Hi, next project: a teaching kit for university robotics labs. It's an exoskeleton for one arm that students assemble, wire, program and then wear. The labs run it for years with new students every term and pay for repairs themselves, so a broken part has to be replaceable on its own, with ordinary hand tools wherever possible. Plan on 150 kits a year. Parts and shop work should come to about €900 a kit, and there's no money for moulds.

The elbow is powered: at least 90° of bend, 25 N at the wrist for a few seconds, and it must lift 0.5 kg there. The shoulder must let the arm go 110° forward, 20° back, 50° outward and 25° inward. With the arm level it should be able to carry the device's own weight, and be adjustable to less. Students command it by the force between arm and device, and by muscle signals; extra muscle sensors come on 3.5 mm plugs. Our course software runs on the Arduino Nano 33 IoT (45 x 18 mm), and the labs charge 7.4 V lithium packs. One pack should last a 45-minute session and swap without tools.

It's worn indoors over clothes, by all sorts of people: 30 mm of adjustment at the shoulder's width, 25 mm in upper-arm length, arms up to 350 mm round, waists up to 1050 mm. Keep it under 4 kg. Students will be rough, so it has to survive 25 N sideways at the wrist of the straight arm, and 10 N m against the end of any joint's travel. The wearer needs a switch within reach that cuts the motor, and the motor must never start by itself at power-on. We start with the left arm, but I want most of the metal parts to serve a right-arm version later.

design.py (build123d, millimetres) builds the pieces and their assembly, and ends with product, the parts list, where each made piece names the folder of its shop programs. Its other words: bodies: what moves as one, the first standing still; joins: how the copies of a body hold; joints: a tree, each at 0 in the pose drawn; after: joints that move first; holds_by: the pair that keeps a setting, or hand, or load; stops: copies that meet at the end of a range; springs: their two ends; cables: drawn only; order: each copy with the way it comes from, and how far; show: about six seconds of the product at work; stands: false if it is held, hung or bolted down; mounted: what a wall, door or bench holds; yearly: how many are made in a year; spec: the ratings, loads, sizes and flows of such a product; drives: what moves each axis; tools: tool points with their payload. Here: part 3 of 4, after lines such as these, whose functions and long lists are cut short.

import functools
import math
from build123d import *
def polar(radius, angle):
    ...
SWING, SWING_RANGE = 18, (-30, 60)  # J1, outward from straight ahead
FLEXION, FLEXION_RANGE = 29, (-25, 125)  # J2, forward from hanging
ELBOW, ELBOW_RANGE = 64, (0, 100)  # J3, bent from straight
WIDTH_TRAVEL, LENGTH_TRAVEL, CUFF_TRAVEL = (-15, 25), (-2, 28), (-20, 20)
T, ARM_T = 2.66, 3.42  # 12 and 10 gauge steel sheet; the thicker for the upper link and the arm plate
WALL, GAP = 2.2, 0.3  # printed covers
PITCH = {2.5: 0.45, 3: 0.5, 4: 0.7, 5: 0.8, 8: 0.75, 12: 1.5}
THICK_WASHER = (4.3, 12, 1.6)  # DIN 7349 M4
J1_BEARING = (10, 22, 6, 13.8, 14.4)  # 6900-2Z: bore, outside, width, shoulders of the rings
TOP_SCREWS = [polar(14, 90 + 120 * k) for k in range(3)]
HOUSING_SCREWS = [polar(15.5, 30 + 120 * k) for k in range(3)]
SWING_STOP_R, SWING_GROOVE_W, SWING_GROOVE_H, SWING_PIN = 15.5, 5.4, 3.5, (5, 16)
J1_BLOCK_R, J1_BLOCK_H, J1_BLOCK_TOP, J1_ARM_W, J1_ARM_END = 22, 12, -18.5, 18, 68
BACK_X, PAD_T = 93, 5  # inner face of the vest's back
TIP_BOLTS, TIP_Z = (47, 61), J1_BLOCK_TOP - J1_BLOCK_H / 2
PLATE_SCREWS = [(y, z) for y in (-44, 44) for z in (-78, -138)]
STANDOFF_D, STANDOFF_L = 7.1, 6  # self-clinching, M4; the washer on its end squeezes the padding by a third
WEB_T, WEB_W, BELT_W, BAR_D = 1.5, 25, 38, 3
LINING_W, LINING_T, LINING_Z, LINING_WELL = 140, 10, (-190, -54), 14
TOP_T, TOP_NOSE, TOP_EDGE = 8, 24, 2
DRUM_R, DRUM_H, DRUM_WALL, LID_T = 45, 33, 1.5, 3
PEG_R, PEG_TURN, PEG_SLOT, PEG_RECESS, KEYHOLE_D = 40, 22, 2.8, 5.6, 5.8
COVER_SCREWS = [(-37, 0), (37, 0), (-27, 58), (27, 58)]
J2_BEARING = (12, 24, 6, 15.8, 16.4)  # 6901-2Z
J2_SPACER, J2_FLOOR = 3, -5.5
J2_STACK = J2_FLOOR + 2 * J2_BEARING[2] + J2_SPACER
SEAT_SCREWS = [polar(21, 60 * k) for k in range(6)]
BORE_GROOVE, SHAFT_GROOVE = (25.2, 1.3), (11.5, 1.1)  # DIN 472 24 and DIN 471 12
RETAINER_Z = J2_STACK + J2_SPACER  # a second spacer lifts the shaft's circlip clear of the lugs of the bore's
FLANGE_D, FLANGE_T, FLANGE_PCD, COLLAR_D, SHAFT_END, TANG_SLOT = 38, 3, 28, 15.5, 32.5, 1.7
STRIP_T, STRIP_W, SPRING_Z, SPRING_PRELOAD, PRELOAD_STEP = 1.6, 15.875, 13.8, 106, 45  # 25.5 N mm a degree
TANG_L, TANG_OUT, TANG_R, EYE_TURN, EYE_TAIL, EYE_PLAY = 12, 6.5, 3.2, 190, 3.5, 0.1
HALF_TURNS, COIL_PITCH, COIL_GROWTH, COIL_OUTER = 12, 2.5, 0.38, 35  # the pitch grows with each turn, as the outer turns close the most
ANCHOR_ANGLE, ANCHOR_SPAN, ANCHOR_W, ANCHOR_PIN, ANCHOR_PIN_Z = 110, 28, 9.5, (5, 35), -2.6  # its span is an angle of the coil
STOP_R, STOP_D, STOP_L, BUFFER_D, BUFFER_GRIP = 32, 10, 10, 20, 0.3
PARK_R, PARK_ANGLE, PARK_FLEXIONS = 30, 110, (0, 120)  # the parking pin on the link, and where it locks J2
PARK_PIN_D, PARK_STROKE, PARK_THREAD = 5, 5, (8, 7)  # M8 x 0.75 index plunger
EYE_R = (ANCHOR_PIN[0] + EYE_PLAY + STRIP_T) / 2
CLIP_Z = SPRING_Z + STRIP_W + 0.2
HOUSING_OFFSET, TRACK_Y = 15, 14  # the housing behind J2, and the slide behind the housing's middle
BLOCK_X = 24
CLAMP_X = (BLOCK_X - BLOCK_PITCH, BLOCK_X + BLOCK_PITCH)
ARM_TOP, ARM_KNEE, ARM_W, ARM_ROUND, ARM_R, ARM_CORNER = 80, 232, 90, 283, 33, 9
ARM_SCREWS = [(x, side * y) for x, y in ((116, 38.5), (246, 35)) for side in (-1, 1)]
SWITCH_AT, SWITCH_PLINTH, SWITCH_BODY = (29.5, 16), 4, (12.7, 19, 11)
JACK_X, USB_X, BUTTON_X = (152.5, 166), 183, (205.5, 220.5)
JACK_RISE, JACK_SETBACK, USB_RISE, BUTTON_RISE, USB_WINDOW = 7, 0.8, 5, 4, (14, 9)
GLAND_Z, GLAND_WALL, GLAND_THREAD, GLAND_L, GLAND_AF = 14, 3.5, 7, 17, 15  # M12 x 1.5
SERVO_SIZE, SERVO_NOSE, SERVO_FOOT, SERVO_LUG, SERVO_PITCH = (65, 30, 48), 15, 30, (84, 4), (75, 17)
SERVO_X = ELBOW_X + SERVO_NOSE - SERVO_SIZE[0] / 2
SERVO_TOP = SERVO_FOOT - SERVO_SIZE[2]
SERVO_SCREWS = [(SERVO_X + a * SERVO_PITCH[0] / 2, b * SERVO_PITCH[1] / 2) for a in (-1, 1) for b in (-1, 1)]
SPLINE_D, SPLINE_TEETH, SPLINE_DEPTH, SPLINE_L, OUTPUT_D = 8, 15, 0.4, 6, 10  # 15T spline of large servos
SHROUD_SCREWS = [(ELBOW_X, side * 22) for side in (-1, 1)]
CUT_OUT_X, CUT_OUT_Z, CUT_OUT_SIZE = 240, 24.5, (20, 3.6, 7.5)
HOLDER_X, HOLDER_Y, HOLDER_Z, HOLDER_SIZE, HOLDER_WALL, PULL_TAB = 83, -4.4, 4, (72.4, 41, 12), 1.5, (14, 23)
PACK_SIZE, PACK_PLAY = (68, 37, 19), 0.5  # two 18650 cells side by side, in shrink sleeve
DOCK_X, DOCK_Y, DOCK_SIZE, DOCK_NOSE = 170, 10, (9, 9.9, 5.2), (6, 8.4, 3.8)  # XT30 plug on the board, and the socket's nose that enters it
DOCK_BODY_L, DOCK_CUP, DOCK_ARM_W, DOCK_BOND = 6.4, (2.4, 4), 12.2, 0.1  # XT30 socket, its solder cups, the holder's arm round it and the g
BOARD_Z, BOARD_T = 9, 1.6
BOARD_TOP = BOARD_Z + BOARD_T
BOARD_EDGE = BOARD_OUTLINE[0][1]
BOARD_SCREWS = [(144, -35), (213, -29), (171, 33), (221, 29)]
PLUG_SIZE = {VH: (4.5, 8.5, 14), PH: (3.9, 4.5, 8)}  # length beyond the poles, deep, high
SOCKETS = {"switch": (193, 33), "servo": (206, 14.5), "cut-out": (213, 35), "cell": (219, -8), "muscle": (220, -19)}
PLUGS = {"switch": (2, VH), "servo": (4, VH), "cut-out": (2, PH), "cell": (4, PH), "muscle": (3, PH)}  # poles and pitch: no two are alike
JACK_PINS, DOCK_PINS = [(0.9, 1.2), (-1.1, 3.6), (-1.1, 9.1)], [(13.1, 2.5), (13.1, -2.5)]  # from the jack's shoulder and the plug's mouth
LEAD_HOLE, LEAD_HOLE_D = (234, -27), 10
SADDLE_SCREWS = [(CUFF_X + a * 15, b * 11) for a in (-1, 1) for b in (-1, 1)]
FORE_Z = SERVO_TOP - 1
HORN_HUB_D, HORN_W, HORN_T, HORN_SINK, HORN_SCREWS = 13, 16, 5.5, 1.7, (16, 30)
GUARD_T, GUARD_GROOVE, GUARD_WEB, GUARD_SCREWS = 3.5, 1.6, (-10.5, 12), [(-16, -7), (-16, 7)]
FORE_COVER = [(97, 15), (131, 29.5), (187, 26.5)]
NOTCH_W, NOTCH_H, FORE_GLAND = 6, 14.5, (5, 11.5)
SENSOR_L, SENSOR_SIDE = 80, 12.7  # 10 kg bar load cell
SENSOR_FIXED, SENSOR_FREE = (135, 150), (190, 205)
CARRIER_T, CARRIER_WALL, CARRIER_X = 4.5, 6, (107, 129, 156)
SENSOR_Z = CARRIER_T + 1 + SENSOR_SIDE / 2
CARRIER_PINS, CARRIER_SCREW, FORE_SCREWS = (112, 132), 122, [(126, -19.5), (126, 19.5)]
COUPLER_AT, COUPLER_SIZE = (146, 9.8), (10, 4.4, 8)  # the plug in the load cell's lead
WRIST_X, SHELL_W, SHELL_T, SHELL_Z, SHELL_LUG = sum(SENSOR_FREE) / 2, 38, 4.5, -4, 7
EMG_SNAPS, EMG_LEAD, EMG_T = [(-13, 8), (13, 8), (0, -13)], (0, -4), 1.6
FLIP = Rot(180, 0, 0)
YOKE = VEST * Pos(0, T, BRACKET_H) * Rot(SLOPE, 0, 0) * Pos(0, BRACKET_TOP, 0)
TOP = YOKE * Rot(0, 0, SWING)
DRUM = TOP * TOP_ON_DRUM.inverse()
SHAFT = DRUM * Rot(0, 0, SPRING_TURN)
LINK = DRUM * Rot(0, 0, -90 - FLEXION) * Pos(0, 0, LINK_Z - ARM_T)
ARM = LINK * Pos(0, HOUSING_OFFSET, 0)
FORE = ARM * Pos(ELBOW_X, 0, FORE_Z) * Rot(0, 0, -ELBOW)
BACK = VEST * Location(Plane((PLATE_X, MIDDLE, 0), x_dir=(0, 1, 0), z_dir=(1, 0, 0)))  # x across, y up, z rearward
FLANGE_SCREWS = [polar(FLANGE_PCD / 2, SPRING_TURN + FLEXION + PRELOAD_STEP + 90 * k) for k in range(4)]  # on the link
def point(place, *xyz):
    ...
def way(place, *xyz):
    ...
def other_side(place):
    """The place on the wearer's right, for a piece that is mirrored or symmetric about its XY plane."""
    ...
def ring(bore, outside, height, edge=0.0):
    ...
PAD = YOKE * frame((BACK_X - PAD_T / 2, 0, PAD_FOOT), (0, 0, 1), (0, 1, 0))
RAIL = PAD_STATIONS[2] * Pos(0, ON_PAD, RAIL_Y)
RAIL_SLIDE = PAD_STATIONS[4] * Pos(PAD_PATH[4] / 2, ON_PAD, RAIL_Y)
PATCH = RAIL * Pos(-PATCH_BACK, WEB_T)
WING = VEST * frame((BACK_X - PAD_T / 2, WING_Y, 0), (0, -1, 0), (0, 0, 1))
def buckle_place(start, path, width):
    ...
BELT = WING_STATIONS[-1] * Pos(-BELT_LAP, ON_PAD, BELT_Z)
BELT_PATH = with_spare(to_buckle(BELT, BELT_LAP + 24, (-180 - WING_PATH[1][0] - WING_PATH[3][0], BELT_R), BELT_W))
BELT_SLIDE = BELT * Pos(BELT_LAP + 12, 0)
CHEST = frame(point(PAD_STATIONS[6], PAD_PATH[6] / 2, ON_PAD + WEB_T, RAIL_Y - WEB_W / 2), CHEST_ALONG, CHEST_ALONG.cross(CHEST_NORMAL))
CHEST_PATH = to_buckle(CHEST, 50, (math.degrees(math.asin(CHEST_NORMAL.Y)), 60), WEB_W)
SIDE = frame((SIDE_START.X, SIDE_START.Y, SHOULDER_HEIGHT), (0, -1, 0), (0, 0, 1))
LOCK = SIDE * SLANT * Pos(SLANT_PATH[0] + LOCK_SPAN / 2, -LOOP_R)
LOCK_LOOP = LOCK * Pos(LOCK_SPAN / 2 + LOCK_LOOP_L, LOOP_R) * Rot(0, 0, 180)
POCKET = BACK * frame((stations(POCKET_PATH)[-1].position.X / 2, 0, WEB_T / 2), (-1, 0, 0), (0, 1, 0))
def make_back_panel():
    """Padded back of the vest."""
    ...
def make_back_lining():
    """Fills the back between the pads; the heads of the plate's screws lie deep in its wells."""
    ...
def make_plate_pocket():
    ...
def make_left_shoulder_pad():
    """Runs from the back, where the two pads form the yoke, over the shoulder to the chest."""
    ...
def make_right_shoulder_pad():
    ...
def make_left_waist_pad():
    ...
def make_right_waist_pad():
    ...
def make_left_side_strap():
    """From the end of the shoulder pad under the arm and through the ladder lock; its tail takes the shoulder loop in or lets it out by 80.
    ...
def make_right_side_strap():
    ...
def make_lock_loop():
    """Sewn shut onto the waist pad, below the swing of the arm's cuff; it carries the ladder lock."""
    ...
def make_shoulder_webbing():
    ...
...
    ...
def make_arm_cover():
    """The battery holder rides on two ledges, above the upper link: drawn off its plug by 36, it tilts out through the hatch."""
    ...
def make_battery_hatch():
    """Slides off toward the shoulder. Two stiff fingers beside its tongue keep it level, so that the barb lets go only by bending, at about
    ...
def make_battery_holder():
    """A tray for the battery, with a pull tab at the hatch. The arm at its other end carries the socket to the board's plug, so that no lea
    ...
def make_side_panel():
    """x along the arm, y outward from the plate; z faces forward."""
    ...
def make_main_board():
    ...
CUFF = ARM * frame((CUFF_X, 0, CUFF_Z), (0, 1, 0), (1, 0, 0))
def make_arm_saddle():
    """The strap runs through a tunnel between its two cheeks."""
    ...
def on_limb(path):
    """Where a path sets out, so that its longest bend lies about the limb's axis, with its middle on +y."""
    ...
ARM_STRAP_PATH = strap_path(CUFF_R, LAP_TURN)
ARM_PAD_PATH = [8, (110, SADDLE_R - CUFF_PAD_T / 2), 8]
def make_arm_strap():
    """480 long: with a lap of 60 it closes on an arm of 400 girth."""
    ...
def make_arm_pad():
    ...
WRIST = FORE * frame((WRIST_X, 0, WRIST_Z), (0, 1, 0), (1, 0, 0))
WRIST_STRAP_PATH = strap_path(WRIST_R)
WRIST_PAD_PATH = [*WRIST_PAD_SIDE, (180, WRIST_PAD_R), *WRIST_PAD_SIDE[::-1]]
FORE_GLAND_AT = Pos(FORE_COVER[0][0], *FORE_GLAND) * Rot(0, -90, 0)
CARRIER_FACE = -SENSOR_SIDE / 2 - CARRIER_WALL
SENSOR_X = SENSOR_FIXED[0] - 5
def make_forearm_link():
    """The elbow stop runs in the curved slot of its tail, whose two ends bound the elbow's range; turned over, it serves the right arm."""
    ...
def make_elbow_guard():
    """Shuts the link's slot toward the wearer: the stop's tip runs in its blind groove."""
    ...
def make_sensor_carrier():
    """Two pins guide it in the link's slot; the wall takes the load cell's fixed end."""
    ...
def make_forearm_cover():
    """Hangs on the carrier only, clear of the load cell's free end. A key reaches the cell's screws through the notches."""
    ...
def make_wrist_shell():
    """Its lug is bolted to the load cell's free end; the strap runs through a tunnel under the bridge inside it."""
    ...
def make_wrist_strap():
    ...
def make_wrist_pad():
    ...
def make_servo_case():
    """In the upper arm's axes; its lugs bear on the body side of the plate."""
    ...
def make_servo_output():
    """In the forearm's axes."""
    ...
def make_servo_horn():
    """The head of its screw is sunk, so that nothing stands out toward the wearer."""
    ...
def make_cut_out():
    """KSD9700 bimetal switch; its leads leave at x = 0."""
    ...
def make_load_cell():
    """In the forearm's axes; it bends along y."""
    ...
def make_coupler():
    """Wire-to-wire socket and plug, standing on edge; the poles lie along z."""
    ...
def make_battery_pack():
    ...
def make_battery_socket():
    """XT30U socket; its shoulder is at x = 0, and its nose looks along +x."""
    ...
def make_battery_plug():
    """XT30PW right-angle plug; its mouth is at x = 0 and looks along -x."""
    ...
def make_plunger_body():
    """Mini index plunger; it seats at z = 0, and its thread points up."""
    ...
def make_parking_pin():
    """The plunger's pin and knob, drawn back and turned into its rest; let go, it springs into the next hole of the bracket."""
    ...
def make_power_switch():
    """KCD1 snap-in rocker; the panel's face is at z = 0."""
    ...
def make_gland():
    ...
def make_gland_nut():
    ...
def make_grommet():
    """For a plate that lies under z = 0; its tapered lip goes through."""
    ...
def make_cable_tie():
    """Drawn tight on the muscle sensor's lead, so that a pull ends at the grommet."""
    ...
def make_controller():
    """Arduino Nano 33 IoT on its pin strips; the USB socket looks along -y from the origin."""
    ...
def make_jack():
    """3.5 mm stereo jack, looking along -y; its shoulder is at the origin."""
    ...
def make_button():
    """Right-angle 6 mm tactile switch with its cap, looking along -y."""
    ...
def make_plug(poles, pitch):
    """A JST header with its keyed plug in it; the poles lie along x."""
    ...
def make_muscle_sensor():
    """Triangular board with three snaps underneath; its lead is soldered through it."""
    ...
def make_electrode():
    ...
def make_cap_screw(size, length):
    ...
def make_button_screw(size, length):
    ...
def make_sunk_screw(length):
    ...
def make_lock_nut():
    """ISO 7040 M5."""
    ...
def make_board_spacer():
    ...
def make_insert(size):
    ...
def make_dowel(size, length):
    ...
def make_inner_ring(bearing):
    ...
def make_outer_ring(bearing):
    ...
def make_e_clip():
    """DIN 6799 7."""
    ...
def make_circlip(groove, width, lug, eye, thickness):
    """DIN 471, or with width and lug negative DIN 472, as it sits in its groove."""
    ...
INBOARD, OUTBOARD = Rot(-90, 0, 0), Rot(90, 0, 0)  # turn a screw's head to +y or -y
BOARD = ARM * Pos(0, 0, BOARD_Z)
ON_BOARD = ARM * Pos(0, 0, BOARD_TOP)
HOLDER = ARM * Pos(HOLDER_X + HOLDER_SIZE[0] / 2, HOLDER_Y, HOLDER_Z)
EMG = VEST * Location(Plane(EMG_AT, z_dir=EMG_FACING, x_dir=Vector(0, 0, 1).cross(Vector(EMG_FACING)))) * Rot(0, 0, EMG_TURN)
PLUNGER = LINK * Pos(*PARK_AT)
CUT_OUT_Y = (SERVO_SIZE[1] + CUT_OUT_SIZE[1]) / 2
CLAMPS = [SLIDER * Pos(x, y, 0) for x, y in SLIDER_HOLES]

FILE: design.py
J1_RINGS = [J1_FLOOR, -J1_BEARING[2]]
J2_RINGS = [J2_FLOOR, J2_STACK - J2_BEARING[2]]

if __name__ == "__main__":
    webbing, chest_strap, belt = make_shoulder_webbing(), make_chest_strap(), make_waist_belt()
    patch, lock_loop, ladder_lock = make_shoulder_patch(), make_lock_loop(), make_ladder_lock()
    adjuster, belt_adjuster = make_adjuster(WEB_W), make_adjuster(BELT_W, layers=4)
    strut, sliding_block, lock_nut, insert, gland, gland_nut = make_strut(), make_sliding_block(), make_lock_nut(), make_insert(3), make_gland(), make_gland_nut()
    shaft_clip = make_circlip(SHAFT_GROOVE[0], 1.8, 3.3, 1.7, 1)
    assembly = Compound(children=[
        BACK * Pos(0, 0, -PAD_T) * make_back_panel(),  # Back panel-1
        BACK * Pos(0, 0, -PAD_T - LINING_T) * make_back_lining(),  # Back lining-1
        POCKET * make_plate_pocket(),  # Plate pocket-1
        PAD * make_left_shoulder_pad(),  # Left shoulder pad-1
        other_side(PAD) * make_right_shoulder_pad(),  # Right shoulder pad-1
        WING * make_left_waist_pad(),  # Left waist pad-1
        other_side(WING) * make_right_waist_pad(),  # Right waist pad-1
        SIDE * make_left_side_strap(),  # Left side strap-1
        other_side(SIDE) * make_right_side_strap(),  # Right side strap-1
        *[place * lock_loop for place in (LOCK_LOOP, other_side(LOCK_LOOP))],  # Lock loop
        *[place * ladder_lock for place in (LOCK, other_side(LOCK))],  # Ladder lock
        *[place * webbing for place in (RAIL, other_side(RAIL))],  # Shoulder webbing
        *[place * patch for place in (PATCH, other_side(PATCH))],  # Shoulder patch
        *[place * chest_strap for place in (CHEST, other_side(CHEST))],  # Chest strap
        *[place * belt for place in (BELT, other_side(BELT))],  # Waist belt
        buckle_place(CHEST, CHEST_PATH, WEB_W) * make_buckle(WEB_W),  # Chest buckle-1
        buckle_place(BELT, BELT_PATH, BELT_W) * make_buckle(BELT_W),  # Waist buckle-1
        *[place * adjuster for place in (RAIL_SLIDE, other_side(RAIL_SLIDE))],  # Strap adjuster
        *[place * belt_adjuster for place in (BELT_SLIDE, other_side(BELT_SLIDE))],  # Belt adjuster
        BACK * make_back_plate(),  # Back plate-1
        *[BACK * Pos(y, z, T) * FLIP * ring(4, STANDOFF_D, STANDOFF_L) for y, z in PLATE_SCREWS],  # Vest standoff
        *[BACK * Pos(y, z, T - STANDOFF_L - 1) * ring(4.3, 12, 1) for y, z in PLATE_SCREWS],  # Vest washer
        *[BACK * Pos(y, z, T - STANDOFF_L - 1) * FLIP * make_button_screw(4, 6) for y, z in PLATE_SCREWS],  # Vest screw
        SLIDER * make_width_slider(),  # Width slider-1

        *[SLIDER * Pos(x, y, -T) * sliding_block for x, y in SLIDER_BLOCKS],  # Sliding block
        *[place * Pos(0, 0, T) * ring(4.3, 9, 0.8) for place in CLAMPS],  # Clamp washer
        *[place * Pos(0, 0, T + 0.8) * make_cap_screw(4, 8) for place in CLAMPS],  # Width screw
        *[YOKE * Pos(0, y + T, 0) * Rot(90, 0, 0) * strut for y in STRUT_Y],  # Strut
        SLEEVE * make_strut_sleeve(),  # Strut sleeve-1
        CROSS * make_cross_bracket(),  # Cross bracket-1
        *[YOKE * Pos(x, STRUT_Y[0], z) * OUTBOARD * make_button_screw(5, 12) for x, z in FOOT_BOLTS],  # Frame screw
        *[YOKE * Pos(x, STRUT_Y[1] + T, z) * INBOARD * make_button_screw(5, 12) for x, z in [*FOOT_BOLTS, *[(x, TIP_Z) for x in TIP_BOLTS]]],  # Frame screw
        *[YOKE * Pos(x, J1_BLOCK_R - J1_ARM_W, TIP_Z) * OUTBOARD * make_button_screw(5, 30) for x in TIP_BOLTS],  # Block screw
        *[YOKE * Pos(x, STRUT_Y[0] + 2 * T, z) * INBOARD * lock_nut for x, z in FOOT_BOLTS],  # Lock nut
        *[YOKE * Pos(x, STRUT_Y[1] - T, z) * OUTBOARD * lock_nut for x, z in FOOT_BOLTS],  # Lock nut
        YOKE * Pos(0, 0, J1_BLOCK_TOP) * make_pivot_block(),  # Pivot block-1
        YOKE * make_pivot_pin(),  # Pivot pin-1
        YOKE * Pos(*SWING_PIN_AT, SWING_PIN_TOP - SWING_PIN[1]) * make_dowel(*SWING_PIN),  # Stop pin-1
        *[YOKE * Pos(0, 0, z) * make_inner_ring(J1_BEARING) for z in J1_RINGS],  # Pivot bearing inner
        *[TOP * Pos(0, 0, z) * make_outer_ring(J1_BEARING) for z in J1_RINGS],  # Pivot bearing outer
        YOKE * Pos(0, 0, J1_FLOOR + J1_BEARING[2]) * make_pivot_inner_spacer(),  # Pivot inner spacer-1
        TOP * Pos(0, 0, J1_FLOOR + J1_BEARING[2]) * make_pivot_outer_spacer(),  # Pivot outer spacer-1
        YOKE * make_e_clip(),  # Pivot clip-1
        TOP * make_pivot_housing(),  # Pivot housing-1
        DRUM * make_shoulder_bracket(),  # Shoulder bracket-1
        *[TOP * Pos(x, y, T) * make_button_screw(4, 10) for x, y in HOUSING_SCREWS],  # Housing screw
        TOP * make_top_cover(),  # Top cover-1
        *[TOP * Pos(x, y, TOP_T) * make_sunk_screw(16) for x, y in TOP_SCREWS],  # Top screw
        DRUM * make_bearing_seat(),  # Bearing seat-1
        *[DRUM * Pos(x, y, -T) * FLIP * make_button_screw(4, 10) for x, y in SEAT_SCREWS],  # Seat screw
        *[SHAFT * Pos(0, 0, z) * make_inner_ring(J2_BEARING) for z in J2_RINGS],  # Shoulder bearing inner
        *[DRUM * Pos(0, 0, z) * make_outer_ring(J2_BEARING) for z in J2_RINGS],  # Shoulder bearing outer
        *[SHAFT * Pos(0, 0, z + J2_BEARING[2]) * make_shoulder_inner_spacer() for z in J2_RINGS],  # Shoulder inner spacer
        DRUM * Pos(0, 0, J2_FLOOR + J2_BEARING[2]) * make_shoulder_outer_spacer(),  # Shoulder outer spacer-1
        DRUM * Pos(0, 0, J2_STACK) * make_circlip(BORE_GROOVE[0], -2.6, -4.4, 2, 1.2),  # Bore circlip-1
        SHAFT * make_shoulder_shaft(),  # Shoulder shaft-1
        *[SHAFT * Pos(0, 0, z) * Rot(0, 0, 90) * shaft_clip for z in (RETAINER_Z, CLIP_Z)],  # Shaft circlip
        SHAFT * Pos(TANG_OUT - TANG_L, 0, SPRING_Z) * make_spiral_spring(),  # Spiral spring-1
        ANCHOR * make_spring_anchor(),  # Spring anchor-1
        *[ANCHOR * Pos(x, y, ANCHOR_PIN_Z) * make_dowel(*ANCHOR_PIN) for x, y in ANCHOR_PINS],  # Anchor pin
        ANCHOR * Pos(0, 0, -T) * FLIP * make_button_screw(4, 12),  # Anchor screw-1
        DRUM * Pos(0, STOP_R, -T - STOP_L) * ring(5, STOP_D, STOP_L),  # Stop sleeve-1
        DRUM * Pos(0, STOP_R, -T - STOP_L) * ring(STOP_D - BUFFER_GRIP, BUFFER_D, STOP_L, 0.5),  # Stop buffer-1
        DRUM * Pos(0, STOP_R, 0) * make_button_screw(5, 12),  # Stop screw-1
        DRUM * make_drum_cover(),  # Drum cover-1
        *[DRUM * Pos(x, y, 0) * FLIP * insert for x, y in COVER_SCREWS],  # Drum insert
        *[DRUM * Pos(x, y, -T) * FLIP * make_button_screw(3, 8) for x, y in COVER_SCREWS],  # Drum screw
        DRUM * Pos(0, 0, DRUM_H) * make_drum_lid(),  # Drum lid-1
        *[DRUM * Pos(*polar(PEG_R, 90 * k), DRUM_H) * make_insert(2.5) for k in range(4)],  # Lid insert
        *[DRUM * Pos(*polar(PEG_R, 90 * k), DRUM_H + LID_T / 2) * make_button_screw(2.5, 6) for k in range(4)],  # Lid screw
        LINK * make_upper_link(),  # Upper link-1
        *[LINK * Pos(x, y, -FLANGE_T) * FLIP * make_cap_screw(3, 6) for x, y in FLANGE_SCREWS],  # Flange screw
        PLUNGER * make_plunger_body(),  # Plunger body-1
        PLUNGER * make_parking_pin(),  # Parking pin-1
        ARM * Pos(BLOCK_X, TRACK_Y, ARM_T) * FLIP * sliding_block,  # Sliding block-3
        *[ARM * Pos(x, TRACK_Y, -ARM_T) * FLIP * ring(*THICK_WASHER) for x in CLAMP_X],  # Length washer
        *[ARM * Pos(x, TRACK_Y, -ARM_T - THICK_WASHER[2]) * FLIP * make_cap_screw(4, 12) for x in CLAMP_X],  # Length screw
        ARM * make_arm_plate(),  # Arm plate-1
        ARM * Pos(*ELBOW_STOP_AT, -ARM_T) * FLIP * make_elbow_stop(),  # Elbow stop-1
        ARM * Pos(*ELBOW_STOP_AT) * make_button_screw(4, 10),  # Elbow stop screw-1
        ARM * make_elbow_shroud(),  # Elbow shroud-1
        *[ARM * Pos(x, y, -ARM_T) * insert for x, y in SHROUD_SCREWS],  # Shroud insert
        *[ARM * Pos(x, y, 0) * make_button_screw(3, 8) for x, y in SHROUD_SCREWS],  # Shroud screw
        ARM * make_arm_cover(),  # Arm cover-1
        *[ARM * Pos(x, y, 0) * FLIP * insert for x, y in ARM_SCREWS],  # Arm insert
        *[ARM * Pos(x, y, -ARM_T) * FLIP * make_button_screw(3, 8) for x, y in ARM_SCREWS],  # Arm screw
        ARM * make_battery_hatch(),  # Battery hatch-1
        ARM * Pos(0, PANEL_Y, 0) * Rot(90, 0, 0) * make_side_panel(),  # Side panel-1
        ARM * SWITCH * make_power_switch(),  # Power switch-1
        *[place * gland for place in (ARM * ARM_GLAND, FORE * FORE_GLAND_AT)],  # Gland
        *[place * FLIP * gland_nut for place in (ARM * ARM_GLAND * Pos(0, 0, -GLAND_WALL), FORE * FORE_GLAND_AT * Pos(0, 0, -WALL))],  # Gland nut
        ARM * Pos(*LEAD_HOLE) * make_grommet(),  # Grommet-1
        ARM * Pos(*LEAD_HOLE, 1.5) * make_cable_tie(),  # Cable tie-1
        HOLDER * make_battery_holder(),  # Battery holder-1
        HOLDER * Pos(0, 0, HOLDER_WALL) * make_battery_pack(),  # Battery pack-1
        ON_BOARD * Pos(DOCK_X, DOCK_Y) * make_battery_socket(),  # Battery socket-1
        *[ARM * Pos(x, y, 0) * make_board_spacer() for x, y in BOARD_SCREWS],  # Board spacer
        *[ARM * Pos(x, y, -ARM_T) * FLIP * make_button_screw(3, 8) for x, y in BOARD_SCREWS],  # Spacer screw
        BOARD * make_main_board(),  # Main board-1
        *[ON_BOARD * Pos(x, y, 0) * make_button_screw(3, 5) for x, y in BOARD_SCREWS],  # Board screw
        ON_BOARD * Pos(USB_X, BOARD_EDGE, 0) * make_controller(),  # Controller-1
        *[ON_BOARD * Pos(x, BOARD_EDGE + JACK_SETBACK, 0) * make_jack() for x in JACK_X],  # Jack
        ON_BOARD * Pos(BUTTON_X[0], BOARD_EDGE, 0) * make_button(),  # Blue button-1
        ON_BOARD * Pos(BUTTON_X[1], BOARD_EDGE, 0) * make_button(),  # Black button-1
        ON_BOARD * Pos(DOCK_X, DOCK_Y) * make_battery_plug(),  # Battery plug-1
        ON_BOARD * Pos(*SOCKETS["switch"]) * make_plug(*PLUGS["switch"]),  # Switch plug-1
        ON_BOARD * Pos(*SOCKETS["servo"]) * make_plug(*PLUGS["servo"]),  # Servo plug-1
        ON_BOARD * Pos(*SOCKETS["cut-out"]) * make_plug(*PLUGS["cut-out"]),  # Cut-out plug-1
        ON_BOARD * Pos(*SOCKETS["cell"]) * make_plug(*PLUGS["cell"]),  # Load cell plug-1
        ON_BOARD * Pos(*SOCKETS["muscle"]) * make_plug(*PLUGS["muscle"]),  # Muscle sensor plug-1
        ARM * make_servo_case(),  # Servo case-1
        ARM * Pos(CUT_OUT_X, CUT_OUT_Y, CUT_OUT_Z) * make_cut_out(),  # Thermal cut-out-1
        *[ARM * Pos(x, y, -ARM_T - SERVO_LUG[1]) * FLIP * ring(3.2, 7, 0.5) for x, y in SERVO_SCREWS],  # Servo washer
        *[ARM * Pos(x, y, -ARM_T - SERVO_LUG[1] - 0.5) * FLIP * make_button_screw(3, 8) for x, y in SERVO_SCREWS],  # Servo screw
        CUFF * make_arm_saddle(),  # Arm saddle-1
        *[ARM * Pos(x, y, -ARM_T) * insert for x, y in SADDLE_SCREWS],  # Saddle insert
        *[ARM * Pos(x, y, 0) * make_button_screw(3, 8) for x, y in SADDLE_SCREWS],  # Saddle screw
        CUFF * on_limb(ARM_STRAP_PATH) * make_arm_strap(),  # Arm strap-1
        CUFF * on_limb(ARM_PAD_PATH) * make_arm_pad(),  # Arm pad-1
        FORE * make_servo_output(),  # Servo output-1
        FORE * make_servo_horn(),  # Servo horn-1
        FORE * Pos(0, 0, HORN_SINK - T - HORN_T) * FLIP * make_button_screw(3, 8),  # Spline screw-1
        *[FORE * Pos(x, 0, 0) * make_sunk_screw(8) for x in HORN_SCREWS],  # Horn screw
        FORE * make_forearm_link(),  # Forearm link-1
        FORE * make_elbow_guard(),  # Elbow guard-1
        *[FORE * Pos(x, y, -T - GUARD_T) * FLIP * make_sunk_screw(6) for x, y in GUARD_SCREWS],  # Guard screw
        FORE * make_sensor_carrier(),  # Sensor carrier-1
        *[FORE * Pos(x, 0, -2) * make_dowel(3, 6) for x in CARRIER_PINS],  # Guide pin
        FORE * Pos(CARRIER_SCREW, 0, -T) * FLIP * ring(3.2, 7, 0.5),  # Cuff washer-1
        FORE * Pos(CARRIER_SCREW, 0, -T - 0.5) * FLIP * make_cap_screw(3, 8),  # Cuff screw-1
        FORE * make_load_cell(),  # Load cell-1
        FORE * Pos(*COUPLER_AT, CARRIER_T) * make_coupler(),  # Forearm plug-1
        *[FORE * Pos(x, CARRIER_FACE, SENSOR_Z) * OUTBOARD * make_cap_screw(5, 16) for x in SENSOR_FIXED],  # Cell screw
        WRIST * make_wrist_shell(),  # Wrist shell-1
        *[FORE * Pos(x, SENSOR_SIDE / 2 + SHELL_LUG, SENSOR_Z) * INBOARD * ring(4.3, 9, 0.8) for x in SENSOR_FREE],  # Shell washer
        *[FORE * Pos(x, SENSOR_SIDE / 2 + SHELL_LUG + 0.8, SENSOR_Z) * INBOARD * make_button_screw(4, 16) for x in SENSOR_FREE],  # Shell screw
        WRIST * on_limb(WRIST_STRAP_PATH) * make_wrist_strap(),  # Wrist strap-1
        WRIST * on_limb(WRIST_PAD_PATH) * make_wrist_pad(),  # Wrist pad-1
        FORE * make_forearm_cover(),  # Forearm cover-1
        *[FORE * Pos(x, y, CARRIER_T) * FLIP * insert for x, y in FORE_SCREWS],  # Forearm insert
        *[FORE * Pos(x, y, 0) * FLIP * make_button_screw(3, 8) for x, y in FORE_SCREWS],  # Forearm screw
        EMG * make_muscle_sensor(),  # Muscle sensor-1
        *[EMG * Pos(x, y, -3) * make_electrode() for x, y in EMG_SNAPS],  # Electrode
    ])

# ---------------------------------------------------------------- product

STEEL, FILAMENT, TEXTILE = ("structural steel S355", "white paint"), ("PETG", "#2b2c2e plastic"), ("fabric", "#232428 fabric")
MADE = {
    **dict.fromkeys(["Back panel", "Plate pocket", "Left shoulder pad", "Right shoulder pad", "Left waist pad", "Right waist pad",
                     "Left side strap", "Right side strap", "Lock loop", "Shoulder webbing", "Shoulder patch", "Chest strap", "Waist belt", "Strut sleeve", "Wrist strap"], TEXTILE),
    **dict.fromkeys(["Back plate", "Strut", "Shoulder bracket", "Upper link", "Arm plate", "Forearm link"], STEEL),
    "Width slider": ("mild steel S235", "white paint"),
    "Cross bracket": ("aluminium 6061-T6", "white paint"),
    **dict.fromkeys(["Top cover", "Drum cover", "Drum lid", "Arm cover", "Battery hatch", "Side panel", "Arm saddle", "Forearm cover", "Wrist shell"], FILAMENT),
    **dict.fromkeys(["Pivot housing", "Bearing seat", "Sensor carrier", "Pivot outer spacer", "Pivot inner spacer", "Shoulder outer spacer", "Shoulder inner spacer", "Spring anchor"], ("aluminium 6061-T6", "aluminium")),
    **dict.fromkeys(["Pivot pin", "Shoulder shaft", "Elbow stop"], ("stainless steel 303", "stainless steel")),
    **dict.fromkeys(["Back lining", "Arm pad", "Wrist pad"], ("foam", "#26272c foam")),
    "Arm strap": ("fabric", "#45454c fabric"),
    "Pivot block": ("aluminium 6061-T6", "black anodised"),
    "Sliding block": ("brass C360", "nickel"),
    "Spiral spring": ("spring steel", "blackened steel"),
    "Main board": ("FR4", "green plastic"),
    **dict.fromkeys(["Battery holder", "Elbow guard"], FILAMENT),
    "Elbow shroud": ("PETG", "white plastic"),
}
STANDARD = {
    "ISO7380 M2.5x6": ["Lid screw"], "ISO7380 M3x5": ["Board screw"], "ISO7380 M3x8": ["Drum screw", "Arm screw", "Spacer screw", "Servo screw", "Saddle screw", "Spline screw", "Forearm screw", "Shroud screw"],
    "ISO7380 M4x6": ["Vest screw"], "ISO7380 M4x10": ["Housing screw", "Seat screw", "Elbow stop screw"], "ISO7380 M4x12": ["Anchor screw"], "ISO7380 M4x16": ["Shell screw"],
    "ISO7380 M5x12": ["Frame screw", "Stop screw"], "ISO7380 M5x30": ["Block screw"], "ISO7040 M5": ["Lock nut"],
    "ISO4762 M3x6": ["Flange screw"], "ISO4762 M3x8": ["Cuff screw"], "ISO4762 M4x8": ["Width screw"], "ISO4762 M4x12": ["Length screw"], "ISO4762 M5x16": ["Cell screw"],
    "ISO10642 M3x6": ["Guard screw"], "ISO10642 M3x8": ["Horn screw"], "ISO10642 M3x16": ["Top screw"], "ISO7089 M3": ["Cuff washer", "Servo washer"], "ISO7089 M4": ["Clamp washer", "Shell washer"],
    "INSERT M2.5x4": ["Lid insert"], "INSERT M3x4": ["Drum insert", "Arm insert", "Saddle insert", "Forearm insert", "Shroud insert"], "STANDOFF M4x6": ["Vest standoff"],
    "ISO2338 3x6": ["Guide pin"], "ISO2338 5x16": ["Stop pin"], "ISO2338 5x35": ["Anchor pin"], "DIN6799 7": ["Pivot clip"],
    "BEARING 6900": ["Pivot bearing inner", "Pivot bearing outer"], "BEARING 6901": ["Shoulder bearing inner", "Shoulder bearing outer"],
}
SERVO = "digital servo 80 kg cm, 180 degrees, 6 to 8.4 V, 9.6 A at stall, steel spur gearbox 370:1, ball bearings, position feedback wire"
INDEX_PLUNGER = "mini index plunger with rest position, M8 x 0.75, hardened pin 5, stroke 5"
BLACK = "black plastic"


def thread(size, start, end, male=False):
    return {"male": male, "d": size, "pitch": PITCH[size], "from": list(start), "to": list(end)}


def unit(name, material, finish, grams, **more):
    return {"bought": name, "material": material, "finish": finish, "grams": grams, **more}


UNITS = {
    "Servo case": unit(SERVO, "aluminium", "#1c1c1e plastic", 153),
    "Servo output": unit(SERVO, "steel", "steel", 5, threads=[thread(3, (0, 0, SERVO_TOP - FORE_Z - SPLINE_L), (0, 0, SERVO_TOP - FORE_Z - SPLINE_L + 8))]),
    "Servo horn": unit("aluminium servo horn, 15T spline, tapped M3", "aluminium", "#1f5fb0 paint", 9, threads=[thread(3, (x, 0, -T), (x, 0, -T - HORN_T)) for x in HORN_SCREWS]),
    "Load cell": unit("bar load cell 10 kg, 80 x 12.7 x 12.7, 1 kohm bridge", "aluminium", "aluminium", 28,
                      threads=[thread(size, (x, -SENSOR_SIDE / 2, SENSOR_Z), (x, SENSOR_SIDE / 2, SENSOR_Z)) for holes, size in ((SENSOR_FIXED, 5), (SENSOR_FREE, 4)) for x in holes]),
    "Thermal cut-out": unit("bimetal thermal cut-out KSD9700, normally closed, 50 C, 10 A", "steel", "nickel", 2),
    "Battery pack": unit("lithium-ion pack 2S1P of 18650 cells, 7.4 V, 2.5 Ah, with 10 A protection and balancing board and thermistor, wire leads", "PVC", "#2a5fb0 plastic", 96),
    "Battery socket": unit("XT30U-F socket with solder cups, 15 A", "PA6", "yellow plastic", 1),
    "Plunger body": unit(INDEX_PLUNGER, "steel", "zinc steel", 5, threads=[thread(PARK_THREAD[0], (0, 0, 0), (0, 0, PARK_THREAD[1]), True)]),
    "Parking pin": unit(INDEX_PLUNGER, "steel", BLACK, 4),
    "Power switch": unit("snap-in rocker switch KCD1, 10 A", "PA6", BLACK, 4),
    "Controller": unit("Arduino Nano 33 IoT module with six-axis inertial sensor", "FR4", "#0f6f80 plastic", 6),
    "Jack": unit("3.5 mm stereo jack SJ1-3533NG", "PA6", BLACK, 2),
    "Blue button": unit("right-angle tactile switch 6 mm with cap", "PA6", "#1aa3c8 plastic", 1),
    "Black button": unit("right-angle tactile switch 6 mm with cap", "PA6", BLACK, 1),
    "Battery plug": unit("XT30PW-M right-angle plug for boards, 15 A", "PA6", "yellow plastic", 2),
    "Switch plug": unit("JST VH header and plug, 2 poles, 10 A", "PA6", "white plastic", 2),
    "Servo plug": unit("JST VH header and plug, 4 poles, 10 A", "PA6", "white plastic", 3),
    "Cut-out plug": unit("JST PH header and plug, 2 poles", "PA6", "white plastic", 1),
    "Load cell plug": unit("JST PH header and plug, 4 poles", "PA6", "white plastic", 1),
    "Forearm plug": unit("Molex PicoBlade wire-to-wire socket and plug, 4 poles", "PA6", "white plastic", 0.5),
    "Muscle sensor plug": unit("JST PH header and plug, 3 poles", "PA6", "white plastic", 1),
    "Muscle sensor": unit("MyoWare 2.0 EMG muscle sensor, 3.3 V", "FR4", "#d8242a plastic", 7),
    "Electrode": unit("disposable snap electrode, 24 mm", "foam", "white plastic", 1),
    "Gland": unit("nylon cable gland M12 x 1.5 for 3 to 6.5 mm", "PA6", BLACK, 4, threads=[thread(12, (0, 0, 0), (0, 0, -GLAND_THREAD), True)]),
    "Grommet": unit("push-in rubber grommet for a 10 mm hole, 3 mm bore", "rubber", "black rubber", 0.5),
    "Gland nut": unit("brass gland lock nut M12 x 1.5", "brass", "nickel", 2, threads=[thread(12, (0, 0, 0), (0, 0, 2.8))]),
    "Board spacer": unit("brass hexagon spacer M3 x 9, tapped through", "brass", "brass", 1, threads=[thread(3, (0, 0, 0), (0, 0, BOARD_Z))]),
    "Stop sleeve": unit("round steel spacer 10 x 10, tapped M5 through", "steel", "zinc steel", 5, threads=[thread(5, (0, 0, 0), (0, 0, STOP_L))]),
    "Stop buffer": unit("rubber buffer ring 20 x 10 for a 10 mm pin, 70 Shore A", "rubber", "black rubber", 3),
    "Length washer": unit("thick washer DIN 7349 for M4", "steel", "zinc steel", 1.2),
    "Cable tie": unit("nylon cable tie 2.5 mm, trimmed", "PA6", BLACK, 0.1),
    "Vest washer": unit("large washer ISO 7093 for M4", "steel", "zinc steel", 1),
    "Shaft circlip": unit("circlip DIN 471 12", "spring steel", "blackened steel", 0.5, flexible=True),
    "Bore circlip": unit("internal circlip DIN 472 24", "spring steel", "blackened steel", 1.4, flexible=True),
    "Chest buckle": unit("dual-adjust side-release buckle for 25 mm webbing", "acetal (POM)", BLACK, 10),
    "Waist buckle": unit("dual-adjust side-release buckle for 38 mm webbing", "acetal (POM)", BLACK, 20),
    "Strap adjuster": unit("three-bar slide for 25 mm webbing", "acetal (POM)", BLACK, 3),
    "Ladder lock": unit("ladder lock for 25 mm webbing", "acetal (POM)", BLACK, 4),
    "Belt adjuster": unit("three-bar slide for 38 mm webbing", "acetal (POM)", BLACK, 4),
}
PIECES = {
    **{name: {"folder": name.lower().replace(" ", "_"), "material": material, "finish": finish} for name, (material, finish) in MADE.items()},
    **{name: {"bought": size} for size, names in STANDARD.items() for name in names},
    **UNITS,
}
PIECES["Top screw"]["finish"] = "zinc steel"


def copies(name, count, first=1):
    return [f"{name}-{k}" for k in range(first, first + count)]


def one(*names):
    return [f"{name}-1" for name in names]


def put(what, place=None, *direction, travel=40, **more):
    """A step of assembly: the copies come from that direction of a place."""
    if isinstance(what, str):
        what = [what] if what[0] == "@" or what[-1].isdigit() else one(what)
    step = {"put": what, **more}
    return {**step, "from": list(way(place, *direction)), "travel": travel} if place else step


def axis_of(place, *direction):
    return {"at": list(place.position), "axis": list(way(place, *direction))}


def from_pose(limits, pose):
    return [limit - pose for limit in limits]


def lead(size, colour, *stretches):
    """A cable through (body, place, [(point, direction), ...]) stretches."""
    return {"d": size, "finish": colour, "through": [[body, list(point(place, *at)), list(way(place, *heading).normalized())] for body, place, points in stretches for at, heading in points]}


X, Y, Z = (1, 0, 0), (0, 1, 0), (0, 0, 1)
NX, NY, NZ = (-1, 0, 0), (0, -1, 0), (0, 0, -1)


def into_plug(socket, pole, heading, bend):
    """The last two points of a wire that arrives level and turns down into its pole."""
    poles, pitch = PLUGS[socket]
    x, y, top = SOCKETS[socket][0] + (pole - (poles - 1) / 2) * pitch, SOCKETS[socket][1], BOARD_TOP + PLUG_SIZE[pitch][2]
    back = Vector(heading).normalized() * bend
    return [((x - back.X, y - back.Y, top + bend), heading), ((x, y, top), NZ)]


def service_loop(back, turn, y):
    """A lead folded in an S: along the plate to x = turn, a layer higher to x = back, and on again under the roof."""
    side = math.copysign(1, turn - back)
    low, middle, high = (FOLD_Z + 2 * k * FOLD_R for k in range(3))
    return [((turn, y, low), (side, 0, 0)), ((turn + side * FOLD_R, y, low + FOLD_R), Z), ((turn, y, middle), (-side, 0, 0)),
            ((back, y, middle), (-side, 0, 0)), ((back - side * FOLD_R, y, middle + FOLD_R), Z), ((back, y, high), (side, 0, 0))]


SWITCH_END, SERVO_END = ARM_TOP - SWITCH_PLINTH + SWITCH_BODY[2] + 6, SERVO_X - SERVO_SIZE[0] / 2 - 2.5
ARM_TIP = ARM_ROUND + ARM_R
FOLD_Z, FOLD_R = 4, 6.3  # the leads that come from the cover have 100 to spare, so that it lies beside the plate while they are plugged in
SERVO_WIRES = [(SERVO_END, 1.6 * k - 2.4, SERVO_FOOT - 5) for k in range(4)]
PACK_END, DOCK_Z = HOLDER_X + (HOLDER_SIZE[0] + PACK_SIZE[0]) / 2, BOARD_TOP + DOCK_SIZE[2] / 2
COUPLER_ENDS = [(COUPLER_AT[0] + side * COUPLER_SIZE[0] / 2, COUPLER_AT[1], CARRIER_T + COUPLER_SIZE[2] / 2) for side in (-1, 1)]

# Supply: the battery pack, 7.4 V, 10 A, with its own protection, through the XT30 and the 10 A fuse to the power switch. It is charged outside, at its socket.
# The switch is the stop: it cuts the 7.4 V rail, which feeds the servo (9.6 A at stall) and, through a diode that keeps USB power off the servo, the controller (0.1 A).
# Sensor rail: 3.3 V, 30 mA, from the board's regulator behind that diode, for the bridge, its amplifier and the muscle sensors.
# Servo: its own driver; power and return, pulse from D5 and its potentiometer to A7, by the four wires on the servo plug.
# Its power passes a resettable fuse, which holds 4 A (3.2 N m) and ends a stall, and a latched transistor, which only the blue button turns on.
# The latch drops when that fuse trips, when the rail falls under 4 V, or when the cut-out on the servo's case, on its own plug, opens at 50 C.
# The servo then stays off, also after cooling and after switching on, until the button is pressed again. A6 reads the latch, and by it the battery.
# Load cell: four wires in the elbow cable, to the HX711 amplifier on D2 and D3. A4 and A5 are left to the controller's inertial sensor.
# Muscle sensor: three wires to its plug and A0; further sensors go into the jacks, A1 and A2. An open input is pulled to rest.
# Buttons: D7 and D8. Lamp: D13, behind the USB window.
CABLES = [
    *[lead(2, "red rubber", ("upper arm", ARM, [((SWITCH_END, SWITCH_AT[0], SWITCH_AT[1] + 3.5 - 7 * k), X), ((122 - 8 * k, y, FOLD_Z), X), *service_loop(124, 153, y),
                                               *into_plug("switch", k, (1, 0.1 + 0.5 * k, 0), FOLD_R)])) for k, y in enumerate((29, 24))],
    *[lead(2.2, colour, ("upper arm", ARM, [((PACK_END, DOCK_Y + y, DOCK_Z), X), ((DOCK_X - DOCK_BODY_L - DOCK_CUP[1], DOCK_Y + y, DOCK_Z), X)]))
      for (_, y), colour in zip(DOCK_PINS, ("black rubber", "red rubber"))],
    *[lead(1.6, colour, ("upper arm", ARM, [(SERVO_WIRES[k], NX), *into_plug("servo", k, (-1, 1, 0), 5)])) for k, colour in enumerate(("white rubber", "orange rubber", "brown rubber", "red rubber"))],
    *[lead(1.2, "white rubber", ("upper arm", ARM, [((CUT_OUT_X, CUT_OUT_Y, CUT_OUT_Z + 1.5 - 3 * k), NX), *into_plug("cut-out", k, (-1, 1.4, 0), 7 - 2.5 * k)])) for k in range(2)],
    lead(2, "black rubber", ("forearm", FORE, [((SENSOR_X, 0, SENSOR_Z), NX), ((SENSOR_X - 6.5, 5.5, SENSOR_Z + 3), (0, 11, 6)), ((SENSOR_X, 11, SENSOR_Z + 6), X),
                                               ((152, 18.5, 17.5), X), ((158.3, 14.2, 13), (0, -1, -1)), (COUPLER_ENDS[1], NX)])),
    lead(4, "black rubber",
         ("forearm", FORE, [(COUPLER_ENDS[0], NX), ((120, COUPLER_AT[1], COUPLER_ENDS[0][2]), NX), ((FORE_COVER[0][0] + GLAND_THREAD, *FORE_GLAND), NX), ((FORE_COVER[0][0] - GLAND_L, *FORE_GLAND), NX)]),
         ("upper arm", ARM, [((303, -47, 10), (-0.3, 0.6, 0.7)), ((306, -31, 35), (0.6, 0.4, 0.6)), ((328, -18, 42), (0.8, 0.5, -0.2)),
                             ((345, -5, 27), (0, 0.4, -0.9)), ((ARM_TIP + GLAND_L, 0, GLAND_Z), NX), ((ARM_TIP - GLAND_THREAD, 0, GLAND_Z), NX)])),
    lead(2, "black rubber", ("upper arm", ARM, [((ARM_TIP - GLAND_THREAD, 0, GLAND_Z), NX), ((302, -8, GLAND_Z), NY), ((290, -21, GLAND_Z - 3), (-1, 0, -0.4)), ((272, -21, FOLD_Z + 1), (-1, 0, -0.15)),
                                                *service_loop(274, 246, -21), ((236, -20, 28), NX), *into_plug("cell", 1.5, (-1, 1, 0), 6.5)])),
    lead(2, "black rubber",
         ("vest", EMG, [((*EMG_LEAD, -2), Z), ((*EMG_LEAD, EMG_T), Z), ((EMG_LEAD[0] + 3, EMG_LEAD[1] - 7, EMG_T + 7.5), (0.45, -1, 0))]),
         ("upper arm", ARM, [((60, -44, -27), (1, 0.5, 0.6)), ((130, LEAD_HOLE[1], -8), X), ((LEAD_HOLE[0] - 9, LEAD_HOLE[1], -11.5), X),
                             ((*LEAD_HOLE, -ARM_T - 1.5), Z), ((*LEAD_HOLE, 2.75), Z), ((*LEAD_HOLE, 17), Z), *into_plug("muscle", 1, (-1, 0.6, 0), 6.5)])),
]

VEST_SEAMS = [
    ("Plate pocket-1", "Back panel-1"),
    *[pair for k, side in enumerate(("Left", "Right"), 1) for pair in (
        (f"{side} shoulder pad-1", "Back panel-1"), (f"{side} waist pad-1", "Back panel-1"), (f"Shoulder webbing-{k}", f"{side} shoulder pad-1"),
        (f"Shoulder patch-{k}", f"Shoulder webbing-{k}"), (f"Chest strap-{k}", f"Shoulder webbing-{k}"), (f"{side} side strap-1", f"Shoulder webbing-{k}"),
        (f"Lock loop-{k}", f"{side} waist pad-1"), (f"Waist belt-{k}", f"{side} waist pad-1"))],
]
# Webbing is threaded through these, not tied
THREADED = [
    *[("Chest buckle-1", strap) for strap in copies("Chest strap", 2)], *[("Waist buckle-1", belt) for belt in copies("Waist belt", 2)],
    *zip(copies("Ladder lock", 2), one("Left side strap", "Right side strap")), *zip(copies("Ladder lock", 2), copies("Lock loop", 2)),
    *zip(copies("Strap adjuster", 2), copies("Shoulder webbing", 2)), *zip(copies("Belt adjuster", 2), copies("Waist belt", 2)),
    ("Arm strap-1", "Arm saddle-1"), ("Wrist strap-1", "Wrist shell-1"),
]
# The knurled inserts are melted in and the standoffs clinched, not pressed
INSERTS = {"Drum insert": (4, "Drum cover-1"), "Lid insert": (4, "Drum cover-1"), "Arm insert": (4, "Arm cover-1"), "Saddle insert": (4, "Arm saddle-1"), "Forearm insert": (2, "Forearm cover-1"),
           "Shroud insert": (2, "Elbow shroud-1")}
SOLDERED = [*one("Controller", "Blue button", "Black button", "Battery plug", "Switch plug", "Servo plug", "Cut-out plug", "Load cell plug", "Muscle sensor plug"), *copies("Jack", 2)]
PRESSED = [
    *[(insert, host) for name, (count, host) in INSERTS.items() for insert in copies(name, count)],
    *[(ring_, seat) for name, seat in (("Pivot bearing inner", "Pivot pin-1"), ("Shoulder bearing inner", "Shoulder shaft-1")) for ring_ in copies(name, 2)],
    *[(standoff, "Back plate-1") for standoff in copies("Vest standoff", 4)],
    ("Pivot pin-1", "Pivot block-1"), ("Stop pin-1", "Pivot block-1"), ("Stop buffer-1", "Stop sleeve-1"), *[(pin, "Sensor carrier-1") for pin in copies("Guide pin", 2)],
    *[(pin, "Spring anchor-1") for pin in copies("Anchor pin", 2)],
]
SNAPPED = [
    ("Pivot clip-1", "Pivot pin-1"), ("Bore circlip-1", "Bearing seat-1"), *[(clip, "Shoulder shaft-1") for clip in copies("Shaft circlip", 2)],
    ("Battery hatch-1", "Arm cover-1"), ("Power switch-1", "Arm cover-1"), ("Grommet-1", "Arm plate-1"),
    *[(electrode, "Muscle sensor-1") for electrode in copies("Electrode", 3)],
]
GLUED = [
    ("Thermal cut-out-1", "Servo case-1"), ("Battery socket-1", "Battery holder-1"),
    ("Battery pack-1", "Battery holder-1"), ("Forearm plug-1", "Sensor carrier-1"),  # by double-sided tape
    # Held by self-adhesive hook tape, so that they come off for washing
    ("Back lining-1", "Back panel-1"), ("Arm pad-1", "Arm saddle-1"), ("Wrist pad-1", "Wrist shell-1"), *[("Strut sleeve-1", strut_) for strut_ in copies("Strut", 2)],
]

product = {
    "name": "Arm exoskeleton",
    "yearly": 150,
    "pieces": PIECES,
    "bodies": {
        "vest": one("Back plate", "Back panel"),
        "yoke": [*one("Width slider", "Strut sleeve", "Cross bracket", "Pivot block", "Pivot pin", "Stop pin", "Pivot inner spacer", "Pivot clip"),
                 *copies("Sliding block", 2), *copies("Clamp washer", 4), *copies("Width screw", 4),
                 *copies("Strut", 2), *copies("Frame screw", 6), *copies("Block screw", 2), *copies("Lock nut", 4), *copies("Pivot bearing inner", 2)],
        "shoulder": [*one("Pivot housing", "Pivot outer spacer", "Shoulder bracket", "Top cover", "Bearing seat", "Shoulder outer spacer", "Bore circlip",
                          "Spiral spring", "Spring anchor", "Anchor screw", "Stop sleeve", "Stop buffer", "Stop screw", "Drum cover", "Drum lid"),
                     *copies("Pivot bearing outer", 2), *copies("Housing screw", 3), *copies("Top screw", 3), *copies("Seat screw", 6), *copies("Shoulder bearing outer", 2),
                     *copies("Anchor pin", 2), *copies("Drum insert", 4), *copies("Drum screw", 4), *copies("Lid insert", 4), *copies("Lid screw", 4)],
        "upper link": [*one("Upper link", "Shoulder shaft", "Plunger body"), *copies("Shoulder inner spacer", 2), *copies("Shoulder bearing inner", 2), *copies("Shaft circlip", 2), *copies("Flange screw", 4)],
        "parking pin": one("Parking pin"),
        "upper arm": [*one("Arm plate", "Arm cover", "Battery hatch", "Side panel", "Power switch", "Gland", "Gland nut", "Grommet", "Cable tie", "Battery holder", "Battery pack", "Battery socket",
                           "Main board", "Servo case", "Thermal cut-out", "Elbow stop", "Elbow stop screw", "Elbow shroud", "Arm saddle", "Arm strap", "Arm pad"), *SOLDERED,
                      "Sliding block-3", *copies("Length washer", 2), *copies("Length screw", 2), *copies("Arm insert", 4), *copies("Arm screw", 4),
                      *copies("Board spacer", 4), *copies("Spacer screw", 4), *copies("Board screw", 4), *copies("Servo washer", 4), *copies("Servo screw", 4),
                      *copies("Saddle insert", 4), *copies("Saddle screw", 4), *copies("Shroud insert", 2), *copies("Shroud screw", 2)],
        "forearm link": [*one("Forearm link", "Servo output", "Servo horn", "Spline screw", "Elbow guard"), *copies("Horn screw", 2), *copies("Guard screw", 2)],
        "forearm": [*one("Sensor carrier", "Cuff washer", "Cuff screw", "Load cell", "Forearm plug", "Wrist shell", "Wrist strap", "Wrist pad", "Forearm cover"), "Gland-2", "Gland nut-2",
                    *copies("Guide pin", 2), *copies("Cell screw", 2), *copies("Shell washer", 2), *copies("Shell screw", 2), *copies("Forearm insert", 2), *copies("Forearm screw", 2)],
    },
    "joins": [
        *[[*pair, how] for how, pairs in (("sew", VEST_SEAMS), ("tie", THREADED), ("press", PRESSED), ("snap", SNAPPED), ("glue", GLUED)) for pair in pairs],
        *[[part, "Main board-1", "solder"] for part in SOLDERED],
    ],
    "joints": [
        {"name": "shoulder width", "type": "slide", "on": "vest", "moves": "yoke", **axis_of(SLIDER, *NX), "range": list(WIDTH_TRAVEL), "holds_by": ["Width slider-1", "Back plate-1"]},
        # The wearer's arm in the cuffs, not a hand, moves and holds both shoulder hinges
        {"name": "shoulder rotation", "type": "hinge", "on": "yoke", "moves": "shoulder", **axis_of(YOKE, *Z), "range": from_pose(SWING_RANGE, SWING),
         "after": {"shoulder flexion": 90 - FLEXION}, "holds_by": "hand"},  # the arm is raised to swing inward: hanging, its cuff meets the vest
        {"name": "shoulder flexion", "type": "hinge", "on": "shoulder", "moves": "upper link", **axis_of(DRUM, *NZ), "range": from_pose(FLEXION_RANGE, FLEXION), "holds_by": "hand"},
        {"name": "parking pin", "type": "slide", "on": "upper link", "moves": "parking pin", **axis_of(PLUNGER, *Z), "range": [0, PARK_STROKE],
         "after": {"shoulder flexion": PARK_FLEXIONS[0] - FLEXION}, "holds_by": ["Parking pin-1", "Plunger body-1"]},
        {"name": "arm length", "type": "slide", "on": "upper link", "moves": "upper arm", **axis_of(ARM * Pos(BLOCK_X, TRACK_Y), *X), "range": list(LENGTH_TRAVEL), "holds_by": ["Arm plate-1", "Upper link-1"]},
        {"name": "elbow", "type": "hinge", "on": "upper arm", "moves": "forearm link", **axis_of(FORE, *NZ), "range": from_pose(ELBOW_RANGE, ELBOW)},
        {"name": "cuff position", "type": "slide", "on": "forearm link", "moves": "forearm", **axis_of(FORE * Pos(CARRIER_SCREW, 0), *X), "range": list(CUFF_TRAVEL), "holds_by": ["Sensor carrier-1", "Forearm link-1"]},
    ],
    "stops": [
        *[{"joint": "shoulder width", "at": at, "between": ["Sliding block-1", "Back plate-1"]} for at in WIDTH_TRAVEL],
        *[{"joint": "shoulder rotation", "at": at, "between": ["Pivot housing-1", "Stop pin-1"]} for at in from_pose(SWING_RANGE, SWING)],
        *[{"joint": "shoulder flexion", "at": at, "between": ["Upper link-1", "Stop buffer-1"]} for at in from_pose(FLEXION_RANGE, FLEXION)],
        *[{"joint": "parking pin", "at": at, "between": ["Parking pin-1", "Plunger body-1"]} for at in (0, PARK_STROKE)],
        *[{"joint": "arm length", "at": at, "between": ["Sliding block-3", "Upper link-1"]} for at in LENGTH_TRAVEL],
        *[{"joint": "elbow", "at": at, "between": ["Forearm link-1", "Elbow stop-1"]} for at in from_pose(ELBOW_RANGE, ELBOW)],
        *[{"joint": "cuff position", "at": at, "between": [stop, "Forearm link-1"]} for at, stop in zip(CUFF_TRAVEL, ("Forearm cover-1", "Guide pin-2"))],
    ],
    "springs": [{"copy": "Spiral spring-1", "from": ["shoulder", list(point(DRUM, *polar(COIL_OUTER + 2 * EYE_R, ANCHOR_ANGLE), SPRING_Z + STRIP_W / 2))],
                 "to": ["upper link", list(point(SHAFT, TANG_OUT - TANG_L, 0, SPRING_Z + STRIP_W / 2))]}],
    # The servo holds a quarter of its stall torque without overheating, and gives 6.7 N m for seconds.
    # The horn goes on with both servo and elbow at the middle of their travel; on any tooth, the steel stop bounds the range.
    "drives": [{"joint": "elbow", "by": ["Servo case-1", "Servo output-1"], "rated": 2, "peak": 7.6, "speed": 260, "brake": False}],
    "tools": [{"on": "Wrist shell-1", "at": list(WRIST.position), "payload_kg": 0.5}],
    "cables": CABLES,
    "order": [
        {"group": "back frame", "steps": [
            put("Back plate"), put(copies("Vest standoff", 4), BACK, *Z), put(copies("Sliding block", 2), BACK, *NZ), put("Width slider", BACK, *Z), put(copies("Clamp washer", 4), BACK, *Z), put(copies("Width screw", 4), BACK, *Z),
            put("Strut-1", YOKE, *NY), put("Strut-2", YOKE, *Y), put(copies("Frame screw", 2), YOKE, *NY), put(copies("Frame screw", 2, 3), YOKE, *Y),
            put(copies("Lock nut", 2), YOKE, *Y, travel=10), put(copies("Lock nut", 2, 3), YOKE, *NY, travel=10),
            put("Cross bracket", YOKE, *Z), put(copies("Frame screw", 2, 5), YOKE, *Y),
            {"group": "pivot block", "steps": [put("Pivot block"), put("Pivot pin", YOKE, *Z), put("Stop pin", YOKE, *Z)]},
            put("@pivot block", YOKE, *NY), put(copies("Block screw", 2), YOKE, *NY), put("Strut sleeve", YOKE, 1, 0, 1),
            {"group": "pivot", "steps": [
                put("Pivot housing"), put(["Pivot bearing outer-1", "Pivot bearing inner-1"], YOKE, *Z), put(one("Pivot outer spacer", "Pivot inner spacer"), YOKE, *Z),
                put(["Pivot bearing outer-2", "Pivot bearing inner-2"], YOKE, *Z)]},
            put("@pivot", YOKE, *Z), put("Pivot clip", YOKE, *NX, travel=15)]},
        {"group": "shoulder unit", "steps": [
            put("Shoulder bracket"),
            {"group": "seat", "steps": [
                put("Bearing seat"), put(["Shoulder bearing outer-1", "Shoulder bearing inner-1"], DRUM, *Z), put(one("Shoulder outer spacer", "Shoulder inner spacer"), DRUM, *Z),
                put(["Shoulder bearing outer-2", "Shoulder bearing inner-2"], DRUM, *Z), put("Bore circlip", DRUM, *Z)]},
            put("@seat", DRUM, *Z), put(copies("Seat screw", 6), DRUM, *NZ),
            {"group": "anchor", "steps": [put("Spring anchor"), put(copies("Anchor pin", 2), DRUM, *Z)]},
            put("@anchor", DRUM, *Z), put("Anchor screw", DRUM, *NZ), put("Stop sleeve", DRUM, *NZ), put("Stop screw", DRUM, *Z), put("Stop buffer", DRUM, *NZ),
            {"group": "drum", "steps": [put("Drum cover"), put(copies("Drum insert", 4), DRUM, *NZ), put(copies("Lid insert", 4), DRUM, *Z)]},
            put("@drum", DRUM, *Z), put(copies("Drum screw", 4), DRUM, *NZ),
            {"group": "link", "steps": [put("Shoulder shaft"), put("Upper link", DRUM, *Z, travel=50), put(copies("Flange screw", 4), DRUM, *NZ), put("Sliding block-3", DRUM, *Z),
                                        put(one("Plunger body", "Parking pin"), DRUM, *NZ)]},
            put("@link", DRUM, *NZ, travel=45), put("Shoulder inner spacer-2", DRUM, *Z), put("Shaft circlip-1", DRUM, *Z),
            put("Spiral spring", DRUM, *Z),  # it goes in slack, with the link on its upper stop, and is wound only under the lid
            put("Shaft circlip-2", DRUM, *Z), put("Drum lid", DRUM, *Z), put(copies("Lid screw", 4), DRUM, *Z)]},
